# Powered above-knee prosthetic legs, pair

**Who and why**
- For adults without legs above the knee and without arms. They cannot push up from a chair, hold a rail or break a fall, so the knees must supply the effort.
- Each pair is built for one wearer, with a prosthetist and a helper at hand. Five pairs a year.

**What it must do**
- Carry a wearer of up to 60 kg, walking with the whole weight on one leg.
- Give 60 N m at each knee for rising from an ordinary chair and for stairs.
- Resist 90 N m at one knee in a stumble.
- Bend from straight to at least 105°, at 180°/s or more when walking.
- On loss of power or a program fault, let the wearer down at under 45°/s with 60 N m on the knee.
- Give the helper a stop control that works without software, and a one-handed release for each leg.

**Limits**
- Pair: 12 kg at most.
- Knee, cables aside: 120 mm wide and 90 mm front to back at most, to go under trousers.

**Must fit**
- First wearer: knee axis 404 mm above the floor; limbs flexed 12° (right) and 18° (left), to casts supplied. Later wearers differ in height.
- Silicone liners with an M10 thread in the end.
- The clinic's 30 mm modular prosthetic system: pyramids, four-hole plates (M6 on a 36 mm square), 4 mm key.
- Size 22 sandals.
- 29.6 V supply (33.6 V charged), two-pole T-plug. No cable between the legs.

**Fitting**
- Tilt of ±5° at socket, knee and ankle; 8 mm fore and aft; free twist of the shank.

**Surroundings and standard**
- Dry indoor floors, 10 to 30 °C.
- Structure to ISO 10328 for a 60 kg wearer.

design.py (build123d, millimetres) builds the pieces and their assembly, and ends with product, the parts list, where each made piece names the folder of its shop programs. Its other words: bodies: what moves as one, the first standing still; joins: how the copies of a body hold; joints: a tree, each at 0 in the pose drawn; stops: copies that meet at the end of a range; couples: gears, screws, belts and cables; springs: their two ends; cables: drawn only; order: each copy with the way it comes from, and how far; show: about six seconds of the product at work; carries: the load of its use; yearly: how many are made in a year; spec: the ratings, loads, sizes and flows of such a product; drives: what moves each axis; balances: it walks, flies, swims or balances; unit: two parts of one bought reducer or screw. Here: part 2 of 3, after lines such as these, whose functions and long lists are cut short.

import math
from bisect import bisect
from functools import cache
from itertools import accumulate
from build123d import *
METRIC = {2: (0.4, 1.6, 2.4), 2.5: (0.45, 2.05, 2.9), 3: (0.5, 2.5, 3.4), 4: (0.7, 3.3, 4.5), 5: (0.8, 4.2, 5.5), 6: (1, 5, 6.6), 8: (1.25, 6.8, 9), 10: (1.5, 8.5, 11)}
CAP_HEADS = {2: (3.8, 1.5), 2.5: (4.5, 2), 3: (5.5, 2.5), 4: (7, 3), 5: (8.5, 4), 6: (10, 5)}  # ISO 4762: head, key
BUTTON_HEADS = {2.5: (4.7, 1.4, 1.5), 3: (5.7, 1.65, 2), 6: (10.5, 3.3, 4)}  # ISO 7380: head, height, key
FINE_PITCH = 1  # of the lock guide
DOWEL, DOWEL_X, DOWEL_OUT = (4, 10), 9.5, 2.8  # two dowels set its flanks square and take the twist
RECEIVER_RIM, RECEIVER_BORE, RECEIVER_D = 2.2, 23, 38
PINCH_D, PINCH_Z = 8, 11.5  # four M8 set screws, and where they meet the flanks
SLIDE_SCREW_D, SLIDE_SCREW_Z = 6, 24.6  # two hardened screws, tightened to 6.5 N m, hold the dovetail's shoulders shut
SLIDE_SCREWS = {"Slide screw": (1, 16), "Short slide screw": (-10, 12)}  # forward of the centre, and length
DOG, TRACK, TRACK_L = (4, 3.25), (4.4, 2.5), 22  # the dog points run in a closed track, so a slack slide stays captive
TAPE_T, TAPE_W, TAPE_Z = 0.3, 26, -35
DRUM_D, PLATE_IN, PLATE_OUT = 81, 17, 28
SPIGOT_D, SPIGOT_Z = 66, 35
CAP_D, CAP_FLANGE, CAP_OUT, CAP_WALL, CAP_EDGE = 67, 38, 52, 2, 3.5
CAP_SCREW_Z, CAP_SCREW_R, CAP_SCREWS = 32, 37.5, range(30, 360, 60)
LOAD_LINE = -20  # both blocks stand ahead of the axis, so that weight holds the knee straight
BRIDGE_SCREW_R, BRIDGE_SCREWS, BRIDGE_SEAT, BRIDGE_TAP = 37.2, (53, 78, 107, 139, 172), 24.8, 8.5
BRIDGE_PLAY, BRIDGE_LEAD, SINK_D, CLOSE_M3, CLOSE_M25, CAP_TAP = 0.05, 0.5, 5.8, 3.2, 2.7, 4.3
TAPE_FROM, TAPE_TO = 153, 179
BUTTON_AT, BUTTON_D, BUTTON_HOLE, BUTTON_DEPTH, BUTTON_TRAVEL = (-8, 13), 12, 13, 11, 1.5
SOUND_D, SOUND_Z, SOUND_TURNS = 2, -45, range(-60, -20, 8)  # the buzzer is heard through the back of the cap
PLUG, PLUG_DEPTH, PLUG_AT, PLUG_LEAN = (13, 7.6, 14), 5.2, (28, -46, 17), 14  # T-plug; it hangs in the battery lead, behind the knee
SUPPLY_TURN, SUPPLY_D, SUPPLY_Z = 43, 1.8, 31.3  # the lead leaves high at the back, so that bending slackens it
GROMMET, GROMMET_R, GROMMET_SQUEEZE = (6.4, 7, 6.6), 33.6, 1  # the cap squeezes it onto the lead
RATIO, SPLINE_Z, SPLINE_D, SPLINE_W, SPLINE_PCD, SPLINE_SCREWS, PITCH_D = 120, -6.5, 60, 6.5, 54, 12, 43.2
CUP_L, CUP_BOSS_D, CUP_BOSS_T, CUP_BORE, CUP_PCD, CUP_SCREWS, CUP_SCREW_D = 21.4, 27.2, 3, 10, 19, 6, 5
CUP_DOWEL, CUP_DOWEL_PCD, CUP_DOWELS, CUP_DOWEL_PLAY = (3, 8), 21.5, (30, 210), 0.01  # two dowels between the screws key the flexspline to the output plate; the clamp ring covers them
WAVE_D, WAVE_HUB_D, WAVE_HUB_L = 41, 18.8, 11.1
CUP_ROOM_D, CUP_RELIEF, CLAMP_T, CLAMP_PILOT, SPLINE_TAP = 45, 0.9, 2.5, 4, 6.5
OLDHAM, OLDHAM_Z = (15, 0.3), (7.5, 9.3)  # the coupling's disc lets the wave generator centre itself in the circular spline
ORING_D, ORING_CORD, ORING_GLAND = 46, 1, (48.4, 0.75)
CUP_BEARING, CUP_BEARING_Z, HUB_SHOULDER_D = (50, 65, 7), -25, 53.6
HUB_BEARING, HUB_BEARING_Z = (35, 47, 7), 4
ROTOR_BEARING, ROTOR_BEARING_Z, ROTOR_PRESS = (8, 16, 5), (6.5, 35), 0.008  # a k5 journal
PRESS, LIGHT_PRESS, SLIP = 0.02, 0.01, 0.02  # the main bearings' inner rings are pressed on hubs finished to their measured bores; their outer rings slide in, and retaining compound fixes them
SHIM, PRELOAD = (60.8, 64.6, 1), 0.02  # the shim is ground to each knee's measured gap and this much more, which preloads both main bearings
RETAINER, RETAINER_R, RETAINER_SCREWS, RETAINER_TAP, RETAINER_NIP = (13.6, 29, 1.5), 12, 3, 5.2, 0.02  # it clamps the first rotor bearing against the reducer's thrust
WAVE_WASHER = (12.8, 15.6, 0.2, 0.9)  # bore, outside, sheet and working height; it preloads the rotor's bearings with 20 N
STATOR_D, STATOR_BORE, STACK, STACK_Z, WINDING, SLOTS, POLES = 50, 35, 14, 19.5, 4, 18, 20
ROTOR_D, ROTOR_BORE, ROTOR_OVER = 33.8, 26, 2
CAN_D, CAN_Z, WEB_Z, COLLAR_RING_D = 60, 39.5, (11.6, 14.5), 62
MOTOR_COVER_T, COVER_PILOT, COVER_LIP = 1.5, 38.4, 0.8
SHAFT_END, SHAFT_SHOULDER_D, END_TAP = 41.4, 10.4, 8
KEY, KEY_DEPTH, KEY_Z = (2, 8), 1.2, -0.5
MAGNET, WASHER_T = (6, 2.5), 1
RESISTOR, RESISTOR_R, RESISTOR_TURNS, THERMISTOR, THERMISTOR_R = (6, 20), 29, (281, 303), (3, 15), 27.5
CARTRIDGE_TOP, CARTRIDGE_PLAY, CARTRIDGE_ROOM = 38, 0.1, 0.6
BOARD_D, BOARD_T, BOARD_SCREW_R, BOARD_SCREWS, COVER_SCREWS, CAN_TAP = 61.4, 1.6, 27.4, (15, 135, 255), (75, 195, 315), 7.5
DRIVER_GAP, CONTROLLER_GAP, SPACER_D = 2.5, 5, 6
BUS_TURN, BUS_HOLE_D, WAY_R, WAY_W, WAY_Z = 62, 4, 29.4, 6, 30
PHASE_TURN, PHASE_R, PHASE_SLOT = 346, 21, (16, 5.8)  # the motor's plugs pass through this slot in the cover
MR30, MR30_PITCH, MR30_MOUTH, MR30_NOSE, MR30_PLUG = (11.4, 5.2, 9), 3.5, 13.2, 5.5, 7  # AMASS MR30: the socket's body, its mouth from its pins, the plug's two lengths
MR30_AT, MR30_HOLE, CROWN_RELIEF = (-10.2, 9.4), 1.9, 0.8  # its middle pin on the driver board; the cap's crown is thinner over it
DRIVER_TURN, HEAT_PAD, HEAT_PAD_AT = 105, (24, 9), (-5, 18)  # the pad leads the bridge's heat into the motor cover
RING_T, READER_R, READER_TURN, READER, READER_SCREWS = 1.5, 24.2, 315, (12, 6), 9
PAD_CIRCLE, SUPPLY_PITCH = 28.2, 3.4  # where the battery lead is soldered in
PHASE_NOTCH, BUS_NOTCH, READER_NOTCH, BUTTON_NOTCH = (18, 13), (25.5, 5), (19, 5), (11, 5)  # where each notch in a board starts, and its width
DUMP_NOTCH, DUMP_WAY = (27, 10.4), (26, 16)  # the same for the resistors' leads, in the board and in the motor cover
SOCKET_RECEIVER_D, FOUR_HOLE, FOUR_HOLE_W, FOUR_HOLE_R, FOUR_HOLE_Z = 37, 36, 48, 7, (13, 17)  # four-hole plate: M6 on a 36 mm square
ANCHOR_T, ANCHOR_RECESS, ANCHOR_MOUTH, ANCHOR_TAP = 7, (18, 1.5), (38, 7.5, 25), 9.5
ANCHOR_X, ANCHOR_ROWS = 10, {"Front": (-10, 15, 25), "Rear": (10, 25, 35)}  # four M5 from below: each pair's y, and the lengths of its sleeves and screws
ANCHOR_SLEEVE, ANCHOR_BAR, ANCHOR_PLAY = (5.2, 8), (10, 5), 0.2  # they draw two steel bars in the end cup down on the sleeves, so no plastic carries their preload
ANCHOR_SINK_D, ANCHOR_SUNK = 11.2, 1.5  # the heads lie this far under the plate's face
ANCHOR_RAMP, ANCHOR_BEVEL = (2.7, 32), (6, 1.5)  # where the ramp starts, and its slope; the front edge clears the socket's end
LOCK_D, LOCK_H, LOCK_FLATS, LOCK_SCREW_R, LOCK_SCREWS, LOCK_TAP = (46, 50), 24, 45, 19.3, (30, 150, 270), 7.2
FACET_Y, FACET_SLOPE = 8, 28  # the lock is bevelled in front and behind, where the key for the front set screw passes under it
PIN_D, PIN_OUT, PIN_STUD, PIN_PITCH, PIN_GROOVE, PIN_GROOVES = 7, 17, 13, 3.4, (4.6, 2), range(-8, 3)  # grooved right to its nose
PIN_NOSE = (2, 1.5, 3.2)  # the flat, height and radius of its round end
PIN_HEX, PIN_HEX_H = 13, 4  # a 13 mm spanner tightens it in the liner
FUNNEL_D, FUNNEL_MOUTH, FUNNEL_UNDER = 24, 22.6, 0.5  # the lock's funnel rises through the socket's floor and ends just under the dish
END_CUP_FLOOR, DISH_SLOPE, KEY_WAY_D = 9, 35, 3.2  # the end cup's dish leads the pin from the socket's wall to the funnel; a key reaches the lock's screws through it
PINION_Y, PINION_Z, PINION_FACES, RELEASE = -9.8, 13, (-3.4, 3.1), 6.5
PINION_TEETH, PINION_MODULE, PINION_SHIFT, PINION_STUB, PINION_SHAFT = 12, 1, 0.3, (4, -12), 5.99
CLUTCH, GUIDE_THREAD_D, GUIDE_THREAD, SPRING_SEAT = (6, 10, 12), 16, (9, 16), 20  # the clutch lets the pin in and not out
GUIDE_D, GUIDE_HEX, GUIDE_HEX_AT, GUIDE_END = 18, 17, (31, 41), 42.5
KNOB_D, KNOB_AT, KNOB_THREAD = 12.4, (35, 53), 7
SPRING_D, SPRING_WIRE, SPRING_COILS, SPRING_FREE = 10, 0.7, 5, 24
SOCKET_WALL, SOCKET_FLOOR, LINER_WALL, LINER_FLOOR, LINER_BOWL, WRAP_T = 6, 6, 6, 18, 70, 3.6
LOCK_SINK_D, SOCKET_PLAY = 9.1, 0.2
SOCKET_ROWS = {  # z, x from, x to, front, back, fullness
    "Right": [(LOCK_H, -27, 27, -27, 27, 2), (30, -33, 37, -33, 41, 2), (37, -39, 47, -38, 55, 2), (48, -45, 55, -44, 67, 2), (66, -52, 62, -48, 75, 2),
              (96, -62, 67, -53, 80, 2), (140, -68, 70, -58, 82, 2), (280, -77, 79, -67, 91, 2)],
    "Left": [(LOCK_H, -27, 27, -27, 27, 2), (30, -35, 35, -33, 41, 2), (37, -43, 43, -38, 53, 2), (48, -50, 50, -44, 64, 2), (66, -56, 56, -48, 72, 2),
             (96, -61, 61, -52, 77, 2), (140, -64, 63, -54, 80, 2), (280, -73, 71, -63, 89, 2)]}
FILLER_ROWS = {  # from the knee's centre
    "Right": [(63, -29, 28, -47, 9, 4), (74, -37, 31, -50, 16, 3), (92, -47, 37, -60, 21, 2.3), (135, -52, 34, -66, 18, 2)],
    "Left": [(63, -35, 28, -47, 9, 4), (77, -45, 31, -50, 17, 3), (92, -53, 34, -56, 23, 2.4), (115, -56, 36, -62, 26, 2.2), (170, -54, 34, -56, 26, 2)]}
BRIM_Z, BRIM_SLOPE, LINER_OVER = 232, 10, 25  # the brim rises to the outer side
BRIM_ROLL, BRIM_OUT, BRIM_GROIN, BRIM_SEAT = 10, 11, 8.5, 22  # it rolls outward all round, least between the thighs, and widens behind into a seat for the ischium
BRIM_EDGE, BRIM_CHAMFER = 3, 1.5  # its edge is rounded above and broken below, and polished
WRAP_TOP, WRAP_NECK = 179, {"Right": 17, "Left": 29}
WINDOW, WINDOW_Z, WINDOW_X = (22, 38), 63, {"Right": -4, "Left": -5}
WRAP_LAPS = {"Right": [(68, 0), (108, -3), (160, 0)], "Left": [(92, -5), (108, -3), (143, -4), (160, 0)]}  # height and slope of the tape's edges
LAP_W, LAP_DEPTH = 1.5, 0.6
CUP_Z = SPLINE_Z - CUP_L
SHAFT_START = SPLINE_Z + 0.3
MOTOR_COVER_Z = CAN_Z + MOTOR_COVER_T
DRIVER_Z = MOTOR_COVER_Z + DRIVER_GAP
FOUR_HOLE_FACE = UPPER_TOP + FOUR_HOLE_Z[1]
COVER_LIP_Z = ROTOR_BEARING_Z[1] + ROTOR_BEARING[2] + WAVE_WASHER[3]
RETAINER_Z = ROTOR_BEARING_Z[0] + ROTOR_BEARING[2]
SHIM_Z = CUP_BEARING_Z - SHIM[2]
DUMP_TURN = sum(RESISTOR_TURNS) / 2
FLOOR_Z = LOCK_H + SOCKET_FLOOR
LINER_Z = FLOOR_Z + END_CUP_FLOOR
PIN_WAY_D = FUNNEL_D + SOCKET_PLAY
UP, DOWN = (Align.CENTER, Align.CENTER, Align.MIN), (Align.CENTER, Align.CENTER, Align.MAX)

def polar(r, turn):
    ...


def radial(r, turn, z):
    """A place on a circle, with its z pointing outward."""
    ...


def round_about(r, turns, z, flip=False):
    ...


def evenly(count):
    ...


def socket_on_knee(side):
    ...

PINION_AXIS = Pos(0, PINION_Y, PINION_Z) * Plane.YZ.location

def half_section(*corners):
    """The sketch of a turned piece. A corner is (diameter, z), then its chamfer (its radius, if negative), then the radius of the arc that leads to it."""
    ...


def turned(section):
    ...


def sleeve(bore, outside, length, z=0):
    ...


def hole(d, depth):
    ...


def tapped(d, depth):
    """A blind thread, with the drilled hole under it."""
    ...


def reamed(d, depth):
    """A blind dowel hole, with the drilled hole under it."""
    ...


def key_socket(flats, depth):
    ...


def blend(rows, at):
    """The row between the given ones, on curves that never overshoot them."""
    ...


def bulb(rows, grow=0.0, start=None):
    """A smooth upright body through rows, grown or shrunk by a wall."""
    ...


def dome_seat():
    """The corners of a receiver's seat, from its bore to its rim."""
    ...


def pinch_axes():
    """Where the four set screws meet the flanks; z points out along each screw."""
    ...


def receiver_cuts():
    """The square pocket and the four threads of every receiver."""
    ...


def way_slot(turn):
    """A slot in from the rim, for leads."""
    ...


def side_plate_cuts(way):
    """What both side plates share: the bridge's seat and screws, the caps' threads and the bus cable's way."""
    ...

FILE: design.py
def motor_plate_section():
    hub, hub_end, seat = HUB_BEARING[0] + LIGHT_PRESS, HUB_BEARING_Z + HUB_BEARING[2], ROTOR_BEARING[1] - LIGHT_PRESS
    recess, well, floor = SPLINE_Z + WAVE_HUB_L + 0.6, RETAINER[1] + 0.4, RETAINER_Z - RETAINER_NIP
    return half_section((WAVE_HUB_D + 2, HUB_BEARING_Z), (hub, HUB_BEARING_Z, 0.4), (hub, hub_end), (hub + 3.4, hub_end), (hub + 3.4, WEB_Z[0]), (COLLAR_RING_D, WEB_Z[0], 0.5),
                        (COLLAR_RING_D, PLATE_IN), (DRUM_D, PLATE_IN, 0.4), (DRUM_D, PLATE_OUT, 0.3), (SPIGOT_D, PLATE_OUT), (SPIGOT_D, SPIGOT_Z, 0.5), (CAN_D, SPIGOT_Z),
                        (CAN_D, CAN_Z, 0.3), (STATOR_D + 0.05, CAN_Z, 0.3), (STATOR_D + 0.05, STACK_Z), (STATOR_D - 2, STACK_Z), (STATOR_D - 2, WEB_Z[1]), (well, WEB_Z[1], 0.4),
                        (well, floor), (seat, floor, 0.3), (seat, ROTOR_BEARING_Z[0]), (seat - 2, ROTOR_BEARING_Z[0]), (seat - 2, recess), (WAVE_HUB_D + 2, recess))


def cartridges():
    """The two resistors and the thermistor, as the place of the upper end, diameter and length."""
    return [*[(Rot(0, 0, turn) * Pos(RESISTOR_R, 0, CARTRIDGE_TOP), *RESISTOR) for turn in RESISTOR_TURNS], (Rot(0, 0, DUMP_TURN) * Pos(THERMISTOR_R, 0, CARTRIDGE_TOP), *THERMISTOR)]


def make_motor_plate():
    with BuildPart() as plate:
        revolve(motor_plate_section(), Axis.Z)
        side_plate_cuts(1)
        extrude(way_slot(SUPPLY_TURN).moved(Pos(0, 0, WAY_Z)), amount=CAP_OUT, dir=(0, 0, 1), mode=Mode.SUBTRACT)
        with Locations(*round_about(BOARD_SCREW_R, BOARD_SCREWS + COVER_SCREWS, CAN_Z)):
            tapped(2.5, CAN_TAP)
        with Locations(*round_about(RETAINER_R, evenly(RETAINER_SCREWS), RETAINER_Z - RETAINER_NIP)):
            tapped(2.5, RETAINER_TAP)
        for top, d, length in cartridges():
            with Locations(top * Pos(0, 0, CAN_Z - CARTRIDGE_TOP)):
                hole(d + CARTRIDGE_PLAY, CAN_Z - CARTRIDGE_TOP + length)
    return plate.part


def output_plate_section():
    seat, shoulder = CUP_BEARING[1] + SLIP, SHIM_Z + PRELOAD
    return half_section((seat, -PLATE_IN, 0.4), (seat, shoulder), (seat - 4.4, shoulder), (seat - 4.4, CUP_Z), (CUP_BORE, CUP_Z, 0.3), (CUP_BORE, -SPIGOT_Z),
                        (SPIGOT_D, -SPIGOT_Z, 0.5), (SPIGOT_D, -PLATE_OUT), (DRUM_D, -PLATE_OUT, 0.3), (DRUM_D, -PLATE_IN, 0.4))


def reader_seat(z=0):
    return Rot(0, 0, READER_TURN) * Pos(READER_R, 0, z)


def reader_window():
    """The read head looks through it at the code ring."""
    with BuildSketch() as window:
        with Locations(reader_seat()):
            SlotOverall(READER[0] + 0.2, READER[1] + 0.2, rotation=90)
    return window.sketch


def make_output_plate():
    with BuildPart() as plate:
        revolve(output_plate_section(), Axis.Z)
        side_plate_cuts(-1)
        add(sleeve(CUP_BOSS_D, CUP_ROOM_D, CUP_RELIEF, CUP_Z - CUP_RELIEF), mode=Mode.SUBTRACT)
        with PolarLocations(CUP_PCD / 2, CUP_SCREWS):
            Hole(CUP_SCREW_D / 2)
        with Locations(*round_about(CUP_DOWEL_PCD / 2, CUP_DOWELS, CUP_Z)):
            reamed(CUP_DOWEL[0] - LIGHT_PRESS, CUP_DOWEL[1] - DOWEL_OUT)
        with Locations(*[polar(BOARD_SCREW_R, turn) for turn in BOARD_SCREWS]):
            Hole(2.5 / 2)
        extrude(reader_window(), amount=SPIGOT_Z, dir=(0, 0, -1), mode=Mode.SUBTRACT)
        with Locations(reader_seat()), Locations((0, -READER_SCREWS), (0, READER_SCREWS)):
            Hole(2 / 2)
    return plate.part


def clamp_ring_section():
    face, end = CUP_Z + CUP_BOSS_T, CUP_Z - CLAMP_PILOT
    return half_section((0, end), (CUP_BORE - 0.03, end, 0.5), (CUP_BORE - 0.03, face), (CUP_BOSS_D - 0.2, face, 0.4), (CUP_BOSS_D - 0.2, face + CLAMP_T, 0.3), (0, face + CLAMP_T))


def make_clamp_ring():
    with BuildPart() as ring:
        revolve(clamp_ring_section(), Axis.Z)
        with PolarLocations(CUP_PCD / 2, CUP_SCREWS):
            Hole(METRIC[CUP_SCREW_D][2] / 2)
    return ring.part


def rotor_shaft_section():
    """The end screw clamps the first bearing, which slides on; the second is pressed on."""
    journal, tight, first, second = ROTOR_BEARING[0] - 0.01, ROTOR_BEARING[0] + ROTOR_PRESS, ROTOR_BEARING_Z[0] + ROTOR_BEARING[2], ROTOR_BEARING_Z[1]
    seat, rotor = ROTOR_BORE - 0.04, STACK_Z - ROTOR_OVER
    return half_section((0, SHAFT_START), (journal, SHAFT_START, 0.4), (journal, first), (SHAFT_SHOULDER_D, first), (SHAFT_SHOULDER_D, rotor - 2), (ROTOR_BORE + 3, rotor - 2, 0.3),
                        (ROTOR_BORE + 3, rotor), (seat, rotor), (seat, second - 0.6, 0.6), (SHAFT_SHOULDER_D, second - 0.6), (SHAFT_SHOULDER_D, second), (tight, second),
                        (tight, SHAFT_END, 0.3), (0, SHAFT_END))


def key_seat():
    return Pos(ROTOR_BEARING[0] / 2 - KEY_DEPTH, 0, KEY_Z) * Rot(0, 90, 0)


def make_rotor_shaft():
    with BuildPart() as shaft:
        revolve(rotor_shaft_section(), Axis.Z)
        with Locations(Pos(0, 0, SHAFT_START) * Rot(180, 0, 0)):
            tapped(4, END_TAP)
        with Locations((0, 0, SHAFT_END)):
            hole(MAGNET[0] + 0.05, MAGNET[1])
        with BuildSketch(Plane(key_seat())):
            SlotOverall(KEY[1], KEY[0])
        extrude(amount=KEY[0], mode=Mode.SUBTRACT)
    return shaft.part


def shaft_spacer_section():
    start, bore = SPLINE_Z + WAVE_HUB_L, ROTOR_BEARING[0] + 0.1
    return half_section((bore, start), (SHAFT_SHOULDER_D, start), (SHAFT_SHOULDER_D, ROTOR_BEARING_Z[0]), (bore, ROTOR_BEARING_Z[0]))


def make_shaft_spacer():
    return turned(shaft_spacer_section())


def motor_cover_section():
    seat, start, pilot, lip = ROTOR_BEARING[1] + SLIP, ROTOR_BEARING_Z[1], COVER_PILOT, COVER_LIP_Z
    return half_section((seat, start, 0.3), (seat + 5, start, 0.3), (seat + 5, pilot), (STATOR_D + 0.01, pilot, 0.3), (STATOR_D + 0.01, CAN_Z), (CAN_D, CAN_Z), (CAN_D, MOTOR_COVER_Z, 0.3),
                        (seat + 4, MOTOR_COVER_Z), (seat + 4, lip + COVER_LIP), (seat - 3, lip + COVER_LIP), (seat - 3, lip), (seat, lip))


def cover_slots():
    with BuildSketch() as slots:
        add([way_slot(BUS_TURN), way_slot(SUPPLY_TURN)])
        with Locations(polar(PHASE_R, PHASE_TURN)):
            SlotOverall(*PHASE_SLOT, rotation=PHASE_TURN + 90)
        with Locations(Rot(0, 0, DUMP_TURN) * Pos(DUMP_WAY[0], 0)):
            RectangleRounded(CAN_D / 4, DUMP_WAY[1], 2, align=(Align.MIN, Align.CENTER))
    return slots.sketch


def make_motor_cover():
    with BuildPart() as cover:
        revolve(motor_cover_section(), Axis.Z)
        with Locations(*[polar(BOARD_SCREW_R, turn) for turn in BOARD_SCREWS + COVER_SCREWS]):
            Hole(CLOSE_M25 / 2)
        extrude(cover_slots(), amount=CAP_OUT, dir=(0, 0, 1), mode=Mode.SUBTRACT)
    return cover.part


def round_board(*notches):
    """Its notches are open to the rim, so that no plug has to be threaded through it."""
    with BuildSketch() as outline:
        Circle(BOARD_D / 2)
        for turn, (start, width) in notches:
            with Locations(Rot(0, 0, turn) * Pos(start, 0)):
                RectangleRounded(BOARD_D / 2, width, 1.5, align=(Align.MIN, Align.CENTER), mode=Mode.SUBTRACT)
        with Locations(*[polar(BOARD_SCREW_R, turn) for turn in BOARD_SCREWS]):
            Circle(CLOSE_M25 / 2, mode=Mode.SUBTRACT)
    return outline.sketch


def driver_outline():
    return round_board((PHASE_TURN, PHASE_NOTCH), (DUMP_TURN, DUMP_NOTCH), (BUS_TURN, BUS_NOTCH)).rotate(Axis.Z, -DRIVER_TURN)


def make_driver_board():
    with BuildPart() as board:
        extrude(driver_outline(), amount=BOARD_T)
        with Locations(MR30_AT), GridLocations(MR30_PITCH, 0, 3, 1):
            Hole(MR30_HOLE / 2)
    return board.part


def controller_outline():
    """It faces the other way, so its y is the knee's -y."""
    with BuildSketch() as outline:
        add(round_board((BUS_TURN, BUS_NOTCH), (READER_TURN, READER_NOTCH)))
        with Locations(BUTTON_AT):
            Circle(BUTTON_HOLE / 2, mode=Mode.SUBTRACT)
            RectangleRounded(*BUTTON_NOTCH, 1.5, align=(Align.MIN, Align.CENTER), mode=Mode.SUBTRACT)
        mirror(about=Plane.XZ, mode=Mode.REPLACE)
    return outline.sketch


def make_controller_board():
    with BuildPart() as board:
        extrude(controller_outline(), amount=BOARD_T, dir=(0, 0, 1))
    return board.part


def knee_cap(way):
    """The stepped translucent cap of either side."""
    bore, room, crown = SPIGOT_D + 0.3, CAP_D - 2 * CAP_WALL, CAP_OUT - CAP_WALL
    inner = CAP_EDGE - CAP_WALL
    with BuildPart() as cap:
        revolve(half_section((bore, way * PLATE_OUT, 0.5), (DRUM_D, way * PLATE_OUT, 0.4), (DRUM_D, way * CAP_FLANGE, 1.2), (CAP_D, way * CAP_FLANGE), (CAP_D, way * (CAP_OUT - CAP_EDGE)),
                             (CAP_D - 2 * CAP_EDGE, way * CAP_OUT, 0, -way * CAP_EDGE), (0, way * CAP_OUT), (0, way * crown), (room - 2 * inner, way * crown),
                             (room, way * (crown - inner), 0, way * inner), (room, way * (SPIGOT_Z + 0.4)), (bore, way * (SPIGOT_Z + 0.4))), Axis.Z)
        with Locations(*[radial(CAP_SCREW_R, turn, way * CAP_SCREW_Z) for turn in CAP_SCREWS]):
            Cylinder(4.2 / 2, 5, align=UP, mode=Mode.SUBTRACT)
            hole(METRIC[2][2], 6)
        with BuildSketch(Plane.XY.offset(way * PLATE_OUT)):  # the bus cable's bend
            with Locations(polar(BRIDGE_SCREW_R - 5, BUS_TURN)):
                SlotCenterToCenter(10, BUS_HOLE_D, rotation=BUS_TURN)
        extrude(amount=way * (CAP_FLANGE - CAP_WALL - PLATE_OUT), mode=Mode.SUBTRACT)
    return cap.part


def plug_axis():
    return Pos(*PLUG_AT) * Rot(90 + PLUG_LEAN, 0, 0)


def grommet_seat():
    return Rot(0, 0, SUPPLY_TURN) * Pos(GROMMET_R, 0, PLATE_OUT)


def grommet_holes():
    return [Pos(GROMMET[0], k * SUPPLY_PITCH / 2, SUPPLY_Z - PLATE_OUT) * Rot(0, 90, 0) for k in (-1, 1)]


def make_lead_grommet():
    with BuildPart() as grommet:
        Box(*GROMMET, align=(Align.MIN, Align.CENTER, Align.MIN))
        with Locations(*grommet_holes()):
            hole(SUPPLY_D, GROMMET[0])
    return grommet.part


def motor_socket_seat():
    """The middle of the motor socket's mouth; z points out of it, and y away from the board."""
    return Rot(0, 0, DRIVER_TURN) * Pos(MR30_AT[0], MR30_AT[1] - MR30_MOUTH, DRIVER_Z + BOARD_T + MR30[1] / 2) * Rot(90, 0, 0)


def make_motor_cap():
    with BuildPart() as cap:
        add(knee_cap(1))
        with Locations(grommet_seat()):
            Box(3 * GROMMET[0], GROMMET[1] + 0.4, GROMMET[2] - GROMMET_SQUEEZE, align=UP, mode=Mode.SUBTRACT)
        with Locations(*round_about(RESISTOR_R, RESISTOR_TURNS, CARTRIDGE_TOP + CARTRIDGE_ROOM)):
            hole(RESISTOR[0] + 2 * CARTRIDGE_ROOM, RESISTOR[1])
        with BuildSketch(Plane.XY.offset(CAP_OUT - CAP_WALL)):
            with Locations(Rot(0, 0, DRIVER_TURN) * Pos(MR30_AT[0], MR30_AT[1] - MR30_MOUTH + (MR30[2] - MR30_PLUG) / 2)):
                RectangleRounded(MR30[0] + 3, MR30[2] + MR30_PLUG + 3, 2)
        extrude(amount=CROWN_RELIEF, mode=Mode.SUBTRACT)
    return cap.part


def make_button_cap():
    with BuildPart() as cap:
        add(knee_cap(-1))
        with Locations(BUTTON_AT):
            Hole(BUTTON_D / 2 + 0.2)
        with Locations(*[radial(CAP_D / 2, turn, SOUND_Z) for turn in SOUND_TURNS]):
            hole(SOUND_D, 2 * CAP_WALL)
    return cap.part

def make_knee_tape():
    """Clear tape across the front, from cap to cap."""
    line = [(CAP_D, CAP_OUT - CAP_EDGE), (DRUM_D - 2.2, CAP_FLANGE + 0.1), (DRUM_D, CAP_FLANGE - 1.1)]
    line += [(d, -z) for d, z in line[::-1]]
    with BuildPart() as tape:
        revolve(half_section(*line, *[(d + 2 * TAPE_T, z) for d, z in line[::-1]]).rotate(Axis.Z, TAPE_FROM), Axis.Z, TAPE_TO - TAPE_FROM)
    return tape.part


# ======== Knee: bought units

def make_circular_spline():
    with BuildPart() as ring:
        revolve(half_section((PITCH_D + 0.1, 0), (SPLINE_D, 0, 0.6), (SPLINE_D, SPLINE_W, 0.6), (PITCH_D + 0.1, SPLINE_W)), Axis.Z)
        with PolarLocations(SPLINE_PCD / 2, SPLINE_SCREWS):
            Hole(3.5 / 2)
    return ring.part


def make_flexspline():
    teeth, low = PITCH_D - 0.3, -CUP_L
    with BuildPart() as cup:
        revolve(half_section((CUP_BORE, low), (CUP_BOSS_D, low), (CUP_BOSS_D, low + 0.3), (teeth - 0.5, low + 0.3, 1.8), (teeth - 0.5, -0.5), (teeth, 0), (teeth, SPLINE_W),
                             (teeth - 1.6, SPLINE_W), (teeth - 1.6, low + 0.8, 1.5), (CUP_BOSS_D, low + 0.8), (CUP_BOSS_D, low + CUP_BOSS_T), (CUP_BORE, low + CUP_BOSS_T)), Axis.Z)
        with PolarLocations(CUP_PCD / 2, CUP_SCREWS):
            Hole(METRIC[CUP_SCREW_D][2] / 2)
        with Locations(*[polar(CUP_DOWEL_PCD / 2, turn) for turn in CUP_DOWELS]):
            Hole((CUP_DOWEL[0] + CUP_DOWEL_PLAY) / 2)
    return cup.part


def make_wave_generator():
    bore, race, top = ROTOR_BEARING[0], WAVE_D - 5.6, SPLINE_W - 0.3
    with BuildPart() as plug:
        revolve(half_section((bore, 0, 0.3), (WAVE_D, 0, 0.3), (WAVE_D, top), (race + 2.4, top), (race + 2.4, top / 2), (race - 2.4, top / 2), (race - 2.4, top),
                             (WAVE_HUB_D, top), (WAVE_HUB_D, WAVE_HUB_L, 0.3), (bore, WAVE_HUB_L, 0.3)), Axis.Z)
        with Locations((0, 0, top / 2)), PolarLocations(race / 2, 23):
            Sphere(1.5)
        Box(bore / 2 + 1, KEY[0], WAVE_HUB_L, align=(Align.MIN, Align.CENTER, Align.MIN), mode=Mode.SUBTRACT)
        add([sleeve(OLDHAM[0], WAVE_D, OLDHAM[1], z) for z in OLDHAM_Z], mode=Mode.SUBTRACT)
    return plug.part


def make_stator():
    with BuildPart() as stack:
        revolve(half_section((STATOR_BORE, 0), (STATOR_D, 0, 0.2), (STATOR_D, STACK, 0.2), (STATOR_BORE, STACK)), Axis.Z)
        with PolarLocations(STATOR_BORE / 2, SLOTS):
            Box(2.4, 1.2, STACK, align=UP, mode=Mode.SUBTRACT)
    return stack.part


def make_windings():
    inner, outer = STATOR_BORE + 2.6, STATOR_D - 3.2
    with BuildPart() as coils:
        for root, end in ((0, -WINDING), (STACK, STACK + WINDING)):
            revolve(half_section((inner, root), (outer, root), (outer, end, 1.2), (inner, end, 1.2)), Axis.Z)
            with Locations((0, 0, end)), PolarLocations((inner + outer) / 4, SLOTS):
                Box(7, 0.8, 1.5 * WINDING, mode=Mode.SUBTRACT)
    return coils.part


def make_rotor():
    with BuildPart() as rotor:
        revolve(half_section((ROTOR_BORE, -ROTOR_OVER, 0.3), (ROTOR_D, -ROTOR_OVER), (ROTOR_D, STACK + ROTOR_OVER), (ROTOR_BORE, STACK + ROTOR_OVER, 0.3)), Axis.Z)
        with PolarLocations(ROTOR_D / 2, POLES):
            Box(4.3, 0.5, 3 * STACK, mode=Mode.SUBTRACT)
    return rotor.part


def bearing_ring(size, outer):
    """A ring of a sealed thin-section bearing, with its raceway; the seals ride in the outer ring."""
    bore, outside, width = size
    pitch, ball = (bore + outside) / 2, (outside - bore) / 4
    with BuildPart() as ring:
        if outer:
            lip, land = pitch - 0.6 * ball + 0.2, pitch + 0.6 * ball
            revolve(half_section((land, 0), (outside, 0, 0.3), (outside, width, 0.3), (land, width), (land, width - 0.3), (lip, width - 0.3), (lip, width - 0.9),
                                 (land, width - 0.9), (land, 0.9), (lip, 0.9), (lip, 0.3), (land, 0.3)), Axis.Z)
        else:
            revolve(half_section((bore, 0, 0.3), (pitch - 0.6 * ball, 0), (pitch - 0.6 * ball, width), (bore, width, 0.3)), Axis.Z)
        with Locations((0, 0, width / 2)):
            Torus(pitch / 2, 0.52 * ball, mode=Mode.SUBTRACT)
    return ring.part


def bearing_balls(size):
    bore, outside, width = size
    pitch, ball = (bore + outside) / 2, (outside - bore) / 4
    with BuildPart() as balls:
        add(sleeve(pitch - 0.35 * ball, pitch + 0.35 * ball, 0.7 * ball, width / 2 - 0.1 * ball))
        with Locations((0, 0, width / 2)), PolarLocations(pitch / 2, round(1.8 * pitch / ball)):
            Sphere(ball / 2)
    return balls.part


def make_rotor_bearing_inner():
    return sleeve(ROTOR_BEARING[0], 10.6, ROTOR_BEARING[2])


def make_rotor_bearing_outer():
    _, outside, width = ROTOR_BEARING
    return turned(half_section((10.8, 0.3), (13.4, 0.3), (13.4, 0), (outside, 0), (outside, width), (13.4, width), (13.4, width - 0.3), (10.8, width - 0.3)))


def make_o_ring():
    with BuildPart() as ring:
        Torus((ORING_D + ORING_CORD) / 2, ORING_CORD / 2)
    return ring.part


def make_key():
    with BuildPart() as key:
        with BuildSketch():
            SlotOverall(KEY[1], KEY[0])
        extrude(amount=KEY[0])
    return key.part


def make_end_washer():
    return sleeve(4.3, 12, WASHER_T)


def board_spacer(length):
    return sleeve(3.2, SPACER_D, length)


def make_wave_washer():
    bore, outside, sheet, high = WAVE_WASHER
    wave = (high - sheet) / 2
    rims = [Edge.make_spline([(*polar(d / 2, turn), wave + polar(wave, 3 * turn)[0]) for turn in evenly(36)], periodic=True) for d in (bore, outside)]
    with BuildPart() as washer:
        extrude(Face.make_surface_from_curves(*rims), amount=sheet, dir=(0, 0, 1))
    return washer.part


def make_heat_pad():
    with BuildPart() as pad:
        Box(*HEAT_PAD, DRIVER_GAP, align=UP)
    return pad.part


def make_cartridge(d, length):
    return turned(half_section((0, -length), (d, -length, 0.3), (d, 0), (0, 0)))


def mr30_outline(inset=0.0):
    """Two bevelled corners key it."""
    with BuildSketch() as outline:
        Rectangle(MR30[0] - 2 * inset, MR30[1] - 2 * inset)
        chamfer(outline.vertices().group_by(Axis.X)[0], 1.2)
    return outline.sketch


def make_motor_socket():
    with BuildPart() as socket:
        extrude(mr30_outline(), amount=-MR30[2])
        extrude(mr30_outline(0.7), amount=-MR30_NOSE, mode=Mode.SUBTRACT)
        with Locations((0, 0.8, -MR30[2])), GridLocations(MR30_PITCH, 0, 3, 1):  # its pins turn down into the board
            Box(1.6, 1.6, MR30_MOUTH - MR30[2], align=(Align.CENTER, Align.MAX, Align.MAX))
            with Locations(Pos(0, 0, MR30[2] - MR30_MOUTH) * Rot(90, 0, 0)):
                Cylinder(MR30_HOLE / 2 - 0.05, MR30[1] / 2 + BOARD_T + 2, align=UP)
    return socket.part


def make_motor_plug():
    with BuildPart() as plug:
        extrude(mr30_outline(0.1), amount=MR30_PLUG)
        extrude(mr30_outline(0.7 - PRESS / 2), amount=-MR30_NOSE)
    return plug.part


def make_rotor_magnet():
    with BuildPart() as magnet:
        Cylinder(MAGNET[0] / 2, MAGNET[1], align=UP)
    return magnet.part


def make_encoder_ring():
    return sleeve(CUP_ROOM_D, CUP_BEARING[0] - 0.4, RING_T)


def make_read_head():
    with BuildPart() as head:
        with BuildSketch():
            SlotOverall(*READER, rotation=90)
        extrude(amount=SPIGOT_Z + CUP_BEARING_Z - RING_T - 0.4)
        with BuildSketch():
            SlotCenterToCenter(2 * READER_SCREWS, READER[1] + 1, rotation=90)
            with Locations((0, -READER_SCREWS), (0, READER_SCREWS)):
                Circle(METRIC[2][2] / 2, mode=Mode.SUBTRACT)
        extrude(amount=-1.5)
    return head.part


def make_button_body():
    with BuildPart() as body:
        revolve(half_section((0, -BUTTON_DEPTH), (BUTTON_D - 2, -BUTTON_DEPTH), (BUTTON_D - 2, -7), (BUTTON_D, -7), (BUTTON_D, 0), (BUTTON_D + 2, 0), (BUTTON_D + 2, 1.5, 0.8),
                             (9.2, 1.5), (9.2, -2.5), (0, -2.5)), Axis.Z)
        with Locations((-2.5, 0, -BUTTON_DEPTH), (2.5, 0, -BUTTON_DEPTH)):
            Box(0.5, 2.2, 3.5, align=DOWN)
    return body.part


def make_button_plunger():
    return turned(half_section((0, -1), (9, -1), (9, 1.8, 0.25), (0, 1.8)))


def make_button_nut():
    with BuildPart() as nut:
        add(key_socket(BUTTON_D + 2, 2))
        Hole(BUTTON_D / 2)
    return nut.part


def plug_blades(play):
    with BuildPart() as blades:
        for y, size in ((-3, (4 + play, 1 + play)), (2.6, (1 + play, 4 + play))):
            with Locations((0, y)):
                Box(*size, 8, align=UP)
    return blades.part


def make_power_socket():
    with BuildPart() as socket:
        Box(PLUG[1], PLUG[0], PLUG_DEPTH, align=DOWN)
        fillet(socket.edges().filter_by(Axis.X).group_by(Axis.Z)[0], 2)
        add(plug_blades(0))
    return socket.part


def make_power_plug():
    with BuildPart() as plug:
        Box(PLUG[1], PLUG[0], PLUG[2], align=UP)
        fillet(plug.edges().filter_by(Axis.Z), 1)
        add(plug_blades(-PRESS), mode=Mode.SUBTRACT)
    return plug.part


# ======== Socket and pin lock

def socket_receiver_section():
    under, top = FOUR_HOLE_Z
    corners = math.ceil(math.sqrt(2) * (FOUR_HOLE_W - 2 * FOUR_HOLE_R) + 2 * FOUR_HOLE_R)
    return half_section(*dome_seat(), (SOCKET_RECEIVER_D, RECEIVER_RIM, 0.5), (SOCKET_RECEIVER_D, under), (corners, under), (corners, top), (RECEIVER_BORE, top))


def four_hole_outline(play=0.0):
    with BuildSketch() as outline:
        RectangleRounded(FOUR_HOLE_W + 2 * play, FOUR_HOLE_W + 2 * play, FOUR_HOLE_R + play)
    return outline.sketch


def make_socket_receiver():
    with BuildPart() as receiver:
        revolve(socket_receiver_section(), Axis.Z)
        extrude(four_hole_outline(), amount=FOUR_HOLE_Z[1], mode=Mode.INTERSECT)
        add(receiver_cuts(), mode=Mode.SUBTRACT)
        with GridLocations(FOUR_HOLE, FOUR_HOLE, 2, 2):
            Hole(METRIC[6][2] / 2)
    return receiver.part


def anchor_axes(*rows):
    """Where the socket's screws pass the anchor plate's underside."""
    return [Pos(x, ANCHOR_ROWS[row][0], 0) for row in rows or ANCHOR_ROWS for x in (-ANCHOR_X, ANCHOR_X)]


def anchor_seats(*rows):
    """Where their sleeves stand on the plate, from the knee's centre."""
    return [Pos(0, LOAD_LINE, FOUR_HOLE_FACE + ANCHOR_T) * axis for axis in anchor_axes(*rows)]


def bar_seats():
    """The undersides of the two bars, from the knee's centre."""
    return [Pos(0, LOAD_LINE + y, FOUR_HOLE_FACE + ANCHOR_T + length) for y, length, _ in ANCHOR_ROWS.values()]


def anchor_bar_outline():
    with BuildSketch() as outline:
        SlotCenterToCenter(2 * ANCHOR_X, ANCHOR_BAR[0])
    return outline.sketch


def make_anchor_bar():
    with BuildPart() as bar:
        extrude(anchor_bar_outline(), amount=ANCHOR_BAR[1])
        with Locations((-ANCHOR_X, 0), (ANCHOR_X, 0)):
            Hole(5 / 2)
    return bar.part


def anchor_block(play=0.0):
    """A four-hole plate whose back rises in a ramp under the socket's round end."""
    (foot, lean), back = ANCHOR_RAMP, FOUR_HOLE_W / 2 + 1
    rise = math.tan(math.radians(lean))
    with BuildPart() as block:
        with BuildSketch(Plane.YZ) as side:
            Polygon((-back, 0), (back, 0), (back, ANCHOR_T + (back - foot) * rise), (foot, ANCHOR_T),
                    (ANCHOR_BEVEL[0] - back, ANCHOR_T), (-back, ANCHOR_T - ANCHOR_BEVEL[1]), align=None)
            fillet(side.vertices().sort_by_distance((0, ANCHOR_T))[0], 3)
        extrude(amount=back, both=True)
        extrude(four_hole_outline(play), amount=FOUR_HOLE_W, mode=Mode.INTERSECT)
    return block.part


def make_anchor_plate():
    with BuildPart() as plate:
        add(anchor_block())
        with Locations(Rot(180, 0, 0)):
            hole(*ANCHOR_RECESS)
            with GridLocations(FOUR_HOLE, FOUR_HOLE, 2, 2):
                tapped(6, ANCHOR_TAP)
        with Locations(*[axis * Rot(180, 0, 0) for axis in anchor_axes()]):
            CounterSinkHole(METRIC[5][2] / 2, ANCHOR_SINK_D / 2 + ANCHOR_SUNK, ANCHOR_T, 90)
        with Locations(*[axis * Pos(0, 0, ANCHOR_T) for axis in anchor_axes("Rear")]):
            Cylinder((ANCHOR_SLEEVE[1] + ANCHOR_PLAY) / 2, FOUR_HOLE_W, align=UP, mode=Mode.SUBTRACT)
    return plate.part


def above(z, slope):
    """All that lies over a level which slopes about y."""
    return Solid.make_box(400, 400, 200).moved(Pos(0, 0, z) * Rot(0, slope, 0) * Pos(-200, -200, 0))


def brim_slope(side):
    return BRIM_SLOPE if side == "Right" else -BRIM_SLOPE


def over_brim(side, more=0):
    return above(BRIM_Z + more, brim_slope(side))


def lock_screw_turns(side):
    return [turn + 180 * (side == "Left") for turn in LOCK_SCREWS]


def brim_plane(side):
    return Plane(Pos(0, 0, BRIM_Z) * Rot(0, brim_slope(side), 0))


def brim_outline(side):
    """The brim's outer edge, in its sloping plane."""
    rows, slope = SOCKET_ROWS[side], math.radians(brim_slope(side))
    level = blend(rows, BRIM_Z)
    x0, x1 = (blend(rows, BRIM_Z - level[k] * math.tan(slope))[k] / math.cos(slope) for k in (1, 2))
    x0, x1 = (x0 - BRIM_OUT, x1 + BRIM_GROIN) if side == "Right" else (x0 - BRIM_GROIN, x1 + BRIM_OUT)
    front, back = level[3] - BRIM_OUT, level[4] + BRIM_SEAT
    with BuildSketch() as outline:
        with Locations(((x0 + x1) / 2, (front + back) / 2)):
            Ellipse((x1 - x0) / 2, (back - front) / 2)
    return brim_plane(side) * outline.sketch


def brim_edges(piece, side, under):
    """The edges that lie so far under the brim's plane, the shortest first."""
    return piece.edges().filter_by(lambda edge: all(abs(brim_plane(side).to_local_coords(edge @ t).Z + under) < 0.01 for t in (0, 0.3, 0.7))).sort_by(SortBy.LENGTH)


def sleeve_holes(side):
    """The holes for the anchor screws' sleeves, from the plate up to the bars, in the socket's frame."""
    return [socket_on_knee(side).inverse() * seat * Solid.make_cylinder((ANCHOR_SLEEVE[1] + ANCHOR_PLAY) / 2, length)
            for row, (_, length, _) in ANCHOR_ROWS.items() for seat in anchor_seats(row)]


def socket_shell(side):
    brim, holes = brim_outline(side), sleeve_holes(side)
    with BuildPart() as socket:
        add(bulb(SOCKET_ROWS[side]))
        fillet(socket.faces().sort_by(Axis.Z)[0].edges(), SOCKET_WALL - 1)
        add(over_brim(side, -SOCKET_WALL / 2), mode=Mode.SUBTRACT)
        extrude(brim, amount=-SOCKET_WALL)
        fillet(brim_edges(socket, side, SOCKET_WALL)[:-1], BRIM_ROLL - SOCKET_WALL)
        add(bulb(SOCKET_ROWS[side], -SOCKET_WALL, FLOOR_Z), mode=Mode.SUBTRACT)
        fillet(brim_edges(socket, side, 0)[:-1], BRIM_ROLL)
        fillet(brim_edges(socket, side, 0)[-1], BRIM_EDGE)
        chamfer(brim_edges(socket, side, SOCKET_WALL)[-1], BRIM_CHAMFER)
        with Locations((0, 0, FLOOR_Z + 1)):
            hole(PIN_WAY_D, FLOOR_Z)
        with Locations(*round_about(LOCK_SCREW_R, lock_screw_turns(side), FLOOR_Z)):
            Cone(2, LOCK_SINK_D / 2, LOCK_SINK_D / 2 - 2, align=DOWN, mode=Mode.SUBTRACT)
            Cylinder(LOCK_SINK_D / 2, SOCKET_FLOOR, align=UP, mode=Mode.SUBTRACT)
            hole(METRIC[4][2], SOCKET_FLOOR)
        add(holes, mode=Mode.SUBTRACT)
    return socket.part


def over_dish():
    """All that lies over the end cup's dish."""
    rim = LINER_Z + 100 * math.tan(math.radians(DISH_SLOPE))
    return turned(half_section((0, LINER_Z), (FUNNEL_D, LINER_Z), (FUNNEL_D + 200, rim), (FUNNEL_D + 200, 2 * BRIM_Z), (0, 2 * BRIM_Z)))


def end_cup(side):
    """It is bedded in the socket's end; the two bars slide into it from the side."""
    dish, holes, (wide, high) = over_dish(), sleeve_holes(side), ANCHOR_BAR
    with BuildPart() as cup:
        add(bulb(SOCKET_ROWS[side], -SOCKET_WALL - SOCKET_PLAY, FLOOR_Z))
        add([dish, *holes], mode=Mode.SUBTRACT)
        Hole((PIN_WAY_D + SOCKET_PLAY) / 2)
        with Locations(*round_about(LOCK_SCREW_R, lock_screw_turns(side), FLOOR_Z)):
            Hole(KEY_WAY_D / 2)
        with BuildSketch(*[Plane(socket_on_knee(side).inverse() * seat) for seat in bar_seats()]):
            with Locations((FOUR_HOLE_W - ANCHOR_X, 0)):
                SlotCenterToCenter(2 * FOUR_HOLE_W, wide + 2 * ANCHOR_PLAY)
        extrude(amount=high + ANCHOR_PLAY, mode=Mode.SUBTRACT)
    return cup.part


def socket_filler(side):
    """The wedge between the socket's round end and the anchor plate."""
    with BuildPart() as filler:
        add(bulb(FILLER_ROWS[side]))
        add(bulb(SOCKET_ROWS[side], SOCKET_PLAY).moved(socket_on_knee(side)), mode=Mode.SUBTRACT)
        with Locations(socket_on_knee(side)):
            Cylinder(LOCK_D[1] / 2 + 2.5, LOCK_H + 3, align=UP, mode=Mode.SUBTRACT)
        add(anchor_block(0.2).moved(Pos(0, LOAD_LINE, FOUR_HOLE_FACE)), mode=Mode.SUBTRACT)
        with Locations((0, LOAD_LINE - FOUR_HOLE_W / 2, FOUR_HOLE_FACE)):  # open toward the lock, where it would run out to nothing
            Box(ANCHOR_MOUTH[0], 2 * ANCHOR_MOUTH[1], ANCHOR_MOUTH[2], align=UP, mode=Mode.SUBTRACT)
        add([socket_on_knee(side) * way for way in sleeve_holes(side)], mode=Mode.SUBTRACT)
    return filler.part


def socket_wrap(side):
    """Casting tape round socket and filler, with its window and the edges of its turns."""
    rows, neck, to_socket = SOCKET_ROWS[side], WRAP_NECK[side], socket_on_knee(side).inverse()
    lock = LOCK_D[1] + 0.6
    with BuildPart() as laps:
        for z, slope in WRAP_LAPS[side]:
            with Locations(Pos(0, 0, z) * Rot(0, slope, 0)):
                Box(200, 100, LAP_W, align=(Align.CENTER, Align.MAX, Align.CENTER))
        add(bulb(rows, WRAP_T - LAP_DEPTH), mode=Mode.SUBTRACT)
    with BuildPart() as wrap:
        add(bulb(rows, WRAP_T))
        add(bulb(FILLER_ROWS[side], WRAP_T - 1, FOUR_HOLE_FACE + 1).moved(to_socket))
        add([above(WRAP_TOP, 0), laps.part], mode=Mode.SUBTRACT)
        if neck < LOCK_H:  # it runs on over the lock's upper edge
            add(sleeve(lock, lock + 2 * WRAP_T, LOCK_H - neck + 2, neck))
        add(bulb(rows, SOCKET_PLAY, LOCK_H - 0.1), mode=Mode.SUBTRACT)
        add(bulb(FILLER_ROWS[side], 0.1).moved(to_socket), mode=Mode.SUBTRACT)
        Cylinder(lock / 2 + 2 * max(neck - LOCK_H, 0), FLOOR_Z + 10, align=UP, mode=Mode.SUBTRACT)
        with Locations(Rot(0, 0, 180 * (side == "Left")) * PINION_AXIS):
            Cylinder(GUIDE_D / 2 + 2, KNOB_AT[1] + 10, align=UP, mode=Mode.SUBTRACT)
        with Locations((WINDOW_X[side], 0, WINDOW_Z)):
            Box(WINDOW[0], 100, WINDOW[1], align=(Align.CENTER, Align.MAX, Align.CENTER), mode=Mode.SUBTRACT)
    return wrap.part


def socket_liner(side):
    dish, floor = over_dish(), LINER_Z + LINER_FLOOR
    bowl = turned(half_section((0, floor), (2 * LINER_BOWL, floor + LINER_BOWL, 0, -LINER_BOWL), (3 * LINER_BOWL, 2 * BRIM_Z), (0, 2 * BRIM_Z)))
    with BuildPart() as room:
        add(bulb(SOCKET_ROWS[side], -SOCKET_WALL - LINER_WALL, LINER_Z))
        add(bowl, mode=Mode.INTERSECT)
    with BuildPart() as liner:
        add(bulb(SOCKET_ROWS[side], -SOCKET_WALL - SOCKET_PLAY, FLOOR_Z))
        add(dish, mode=Mode.INTERSECT)
        add([over_brim(side, LINER_OVER), room.part], mode=Mode.SUBTRACT)
        with Locations((0, 0, LINER_Z)):
            Cylinder(10 / 2, PIN_STUD + 2, align=UP, mode=Mode.SUBTRACT)
    return liner.part


def make_right_socket():
    return socket_shell("Right")


def make_left_socket():
    return socket_shell("Left")


def make_right_end_cup():
    return end_cup("Right")


def make_left_end_cup():
    return end_cup("Left")


def make_right_filler():
    return socket_filler("Right")


def make_left_filler():
    return socket_filler("Left")


def lock_body_section():
    bore, top = PIN_D + 0.3, LINER_Z - FUNNEL_UNDER
    return half_section((bore, 0), (LOCK_D[0] - 8, 0), (LOCK_D[0], 4, 0, -4), (LOCK_D[1], LOCK_H - 3), (LOCK_D[1], LOCK_H), (FUNNEL_D, LOCK_H), (FUNNEL_D, top, 0.3),
                        (FUNNEL_MOUTH, top), (bore, top - (FUNNEL_MOUTH - bore) / 2))


def make_lock_body():
    floor, mouth = PINION_FACES[0] - RELEASE, GUIDE_THREAD[1]
    with BuildPart() as body:
        revolve(lock_body_section(), Axis.Z)
        Box(2 * LOCK_D[1], LOCK_FLATS, LINER_Z, align=UP, mode=Mode.INTERSECT)
        with Locations(*[Pos(0, way * FACET_Y, 0) * Rot(way * FACET_SLOPE, 0, 0) for way in (1, -1)]):
            Box(2 * LOCK_D[1], LOCK_D[1], LOCK_H, align=DOWN, mode=Mode.SUBTRACT)
        with Locations(PINION_AXIS * Pos(0, 0, mouth)):
            Cylinder(GUIDE_D / 2 + 0.25, LOCK_D[1], align=UP, mode=Mode.SUBTRACT)
            hole(GUIDE_THREAD_D, mouth - GUIDE_THREAD[0] + 1.5)
            hole(GUIDE_THREAD_D - FINE_PITCH, mouth - floor)
            hole(PINION_STUB[0] + 0.05, mouth - PINION_STUB[1] + RELEASE + 0.5)
        with Locations(*round_about(LOCK_SCREW_R, LOCK_SCREWS, LOCK_H)):
            tapped(4, LOCK_TAP)
    return body.part


def lock_pin_section():
    """M10 at the liner's end."""
    top, under, corners, (tip, high, radius) = LINER_Z + PIN_STUD, LINER_Z - PIN_HEX_H, PIN_HEX + 1.6, PIN_NOSE
    return half_section((0, -PIN_OUT), (tip, -PIN_OUT), (PIN_D, high - PIN_OUT, 0, -radius), (PIN_D, under, -1), (corners, under, 0.4), (corners, LINER_Z), (7.8, LINER_Z),
                        (7.8, LINER_Z + 2.5), (10, LINER_Z + 2.5), (10, top, 1), (0, top))


def pin_hexagon():
    with BuildSketch() as hexagon:
        RegularPolygon(PIN_HEX / 2, 6, major_radius=False)
    return hexagon.sketch


def make_lock_pin():
    root, wide = PIN_GROOVE
    with BuildPart() as pin:
        revolve(lock_pin_section(), Axis.Z)
        with BuildSketch(Plane.XZ):
            with Locations(*[(root / 2 + wide, PINION_Z + k * PIN_PITCH) for k in PIN_GROOVES]):
                SlotOverall(2 * wide, wide)
        revolve(axis=Axis.Z, mode=Mode.SUBTRACT)
        extrude(pin_hexagon(), amount=LINER_Z + PIN_STUD, both=True, mode=Mode.INTERSECT)
    return pin.part


def lock_pinion_section(stock=0.0):
    (near, far), (stub, end), shaft = PINION_FACES, PINION_STUB, PINION_SHAFT + 2 * stock
    tips, seat = PINION_MODULE * (PINION_TEETH + 2 + 2 * PINION_SHIFT), KNOB_AT[0]
    return half_section((0, end), (stub + 2 * stock, end, 0.4), (stub + 2 * stock, near), (tips, near), (tips, far), (shaft + 1, far),
                        (shaft, far + 0.5, 0, 0.5), (shaft, seat), (3, seat), (3, seat + 1.5),
                        (4, seat + 1.5), (4, seat + KNOB_THREAD, 0.5), (0, seat + KNOB_THREAD))


def make_lock_pinion():
    pressure, pitch = math.radians(20), PINION_MODULE * PINION_TEETH / 2
    base, root, tip = pitch * math.cos(pressure), pitch + PINION_MODULE * (PINION_SHIFT - 1.25), pitch + PINION_MODULE * (PINION_SHIFT + 1.3)
    thick = (math.pi / 2 + 2 * PINION_SHIFT * math.tan(pressure)) / PINION_TEETH + math.tan(pressure) - pressure

    def flank(r, way):
        roll = math.acos(min(base / r, 1))
        return polar(r, way * (180 / PINION_TEETH - math.degrees(thick - math.tan(roll) + roll)))

    with BuildPart() as pinion:
        revolve(lock_pinion_section(), Axis.Z)
        with BuildSketch(mode=Mode.PRIVATE) as gap:
            with BuildLine():
                for way in (1, -1):
                    Line(flank(root, way), flank(base, way))
                    ThreePointArc(flank(base, way), flank((base + tip) / 2, way), flank(tip, way))
                for r in (root, tip):
                    Line(flank(r, 1), flank(r, -1))
            make_face()
        with BuildSketch(Plane.XY.offset(PINION_FACES[0])):
            add([gap.sketch.rotate(Axis.Z, turn) for turn in evenly(PINION_TEETH)])
        extrude(amount=PINION_FACES[1] - PINION_FACES[0], dir=(0, 0, 1), mode=Mode.SUBTRACT)
    return pinion.part


def lock_guide_section():
    nose, (first, seat), (hex_from, hex_to), relief = PINION_FACES[1], GUIDE_THREAD, GUIDE_HEX_AT, GUIDE_THREAD_D - 1.6
    corners, bore = GUIDE_HEX + 2.4, CLUTCH[1] - PRESS
    return half_section((bore, nose, 0.3), (relief, nose, 0.3), (relief, first), (GUIDE_THREAD_D, first + 0.8), (GUIDE_THREAD_D, seat - 2), (relief, seat - 2), (relief, seat),
                        (GUIDE_D, seat), (GUIDE_D, hex_from - 0.7), (corners, hex_from), (corners, hex_to, 1), (GUIDE_D - 2, hex_to), (GUIDE_D - 2, GUIDE_END, 0.3),
                        (KNOB_D + 0.2, GUIDE_END, 0.3), (KNOB_D + 0.2, SPRING_SEAT), (CLUTCH[0] + 0.1, SPRING_SEAT), (CLUTCH[0] + 0.1, seat), (bore, seat))


def make_lock_guide():
    with BuildPart() as guide:
        revolve(lock_guide_section(), Axis.Z)
        with BuildSketch(Plane.XY.offset(GUIDE_HEX_AT[0] - 1)):
            Circle(GUIDE_D)
            RegularPolygon(GUIDE_HEX / 2, 6, major_radius=False, rotation=30, mode=Mode.SUBTRACT)
        extrude(amount=GUIDE_END, mode=Mode.SUBTRACT)
    return guide.part


def lock_button_section():
    return half_section((0, KNOB_AT[0]), (KNOB_D, KNOB_AT[0], 0.3), (KNOB_D, KNOB_AT[1], 1), (0, KNOB_AT[1]))


def make_lock_button():
    with BuildPart() as button:
        revolve(lock_button_section(), Axis.Z)
        with Locations(Pos(0, 0, KNOB_AT[0]) * Rot(180, 0, 0)):
            tapped(4, KNOB_THREAD + 1.5)
    return button.part


def make_lock_clutch():
    return sleeve(*CLUTCH)


def make_lock_spring():
    return sleeve(SPRING_D - 2 * SPRING_WIRE, SPRING_D, KNOB_AT[0] - SPRING_SEAT)


# ======== Screws

def headed_screw(d, length, head, key, key_depth):
    with BuildPart() as screw:
        revolve(half_section((0, -length), (d, -length, 0.12 * d), (d, 0), *head, (0, head[-1][1])), Axis.Z)
        add(key_socket(key, key_depth).moved(Pos(0, 0, head[-1][1])), mode=Mode.SUBTRACT)
    return screw.part


def cap_screw(d, length):
    head, key = CAP_HEADS[d]
    return headed_screw(d, length, [(head, 0), (head, d, 0.1 * d)], key, 0.55 * d)


def button_screw(d, length):
    head, high, key = BUTTON_HEADS[d]
    return headed_screw(d, length, [(head, 0), (head, 0.15 * high), (1.25 * key, high, 0, -0.6 * head)], key, 0.6 * high)


def pan_screw(d, length):
    return headed_screw(d, length, [(2 * d - 0.2, 0), (2 * d - 0.2, 0.75 * d, 0.3 * d)], 0.7 * d, 0.5 * d)

def countersunk_screw(d, length):
    with BuildPart() as screw:
        revolve(half_section((0, -length), (d, -length, 0.1 * d), (d, -0.62 * d), (2.24 * d, 0), (0, 0)), Axis.Z)
        add(key_socket(0.625 * d, 0.45 * d), mode=Mode.SUBTRACT)
    return screw.part


def set_screw(d, length):
    with BuildPart() as screw:
        revolve(half_section((0, -length), (d, -length, 0.6), (d, 0, 0.4), (0, 0)), Axis.Z)
        add(key_socket(d / 2, 0.7 * d), mode=Mode.SUBTRACT)
    return screw.part


def dog_screw(name):
    (dog, dog_l), d, (_, length) = DOG, SLIDE_SCREW_D, SLIDE_SCREWS[name]
    with BuildPart() as screw:
        revolve(half_section((0, -length), (dog, -length, 0.2), (dog, dog_l - length), (d, dog_l - length + 1), (d, 0, 0.4), (0, 0)), Axis.Z)
        add(key_socket(d / 2, 0.6 * d), mode=Mode.SUBTRACT)
    return screw.part


def pinching(receiver, pyramid, length):
    """The four set screws of a receiver, each driven in until its tip meets the flank."""
    screws = []
    for axis in pinch_axes():
        screw, face = Plane(receiver * axis), Plane(pyramid * axis)
        tip_edge = (PINCH_D / 2 - 0.6) * screw.z_dir.cross(face.z_dir).length
        screws.append(receiver * axis * Pos(0, 0, length + ((face.origin - screw.origin).dot(face.z_dir) + tip_edge) / screw.z_dir.dot(face.z_dir)))
    return screws
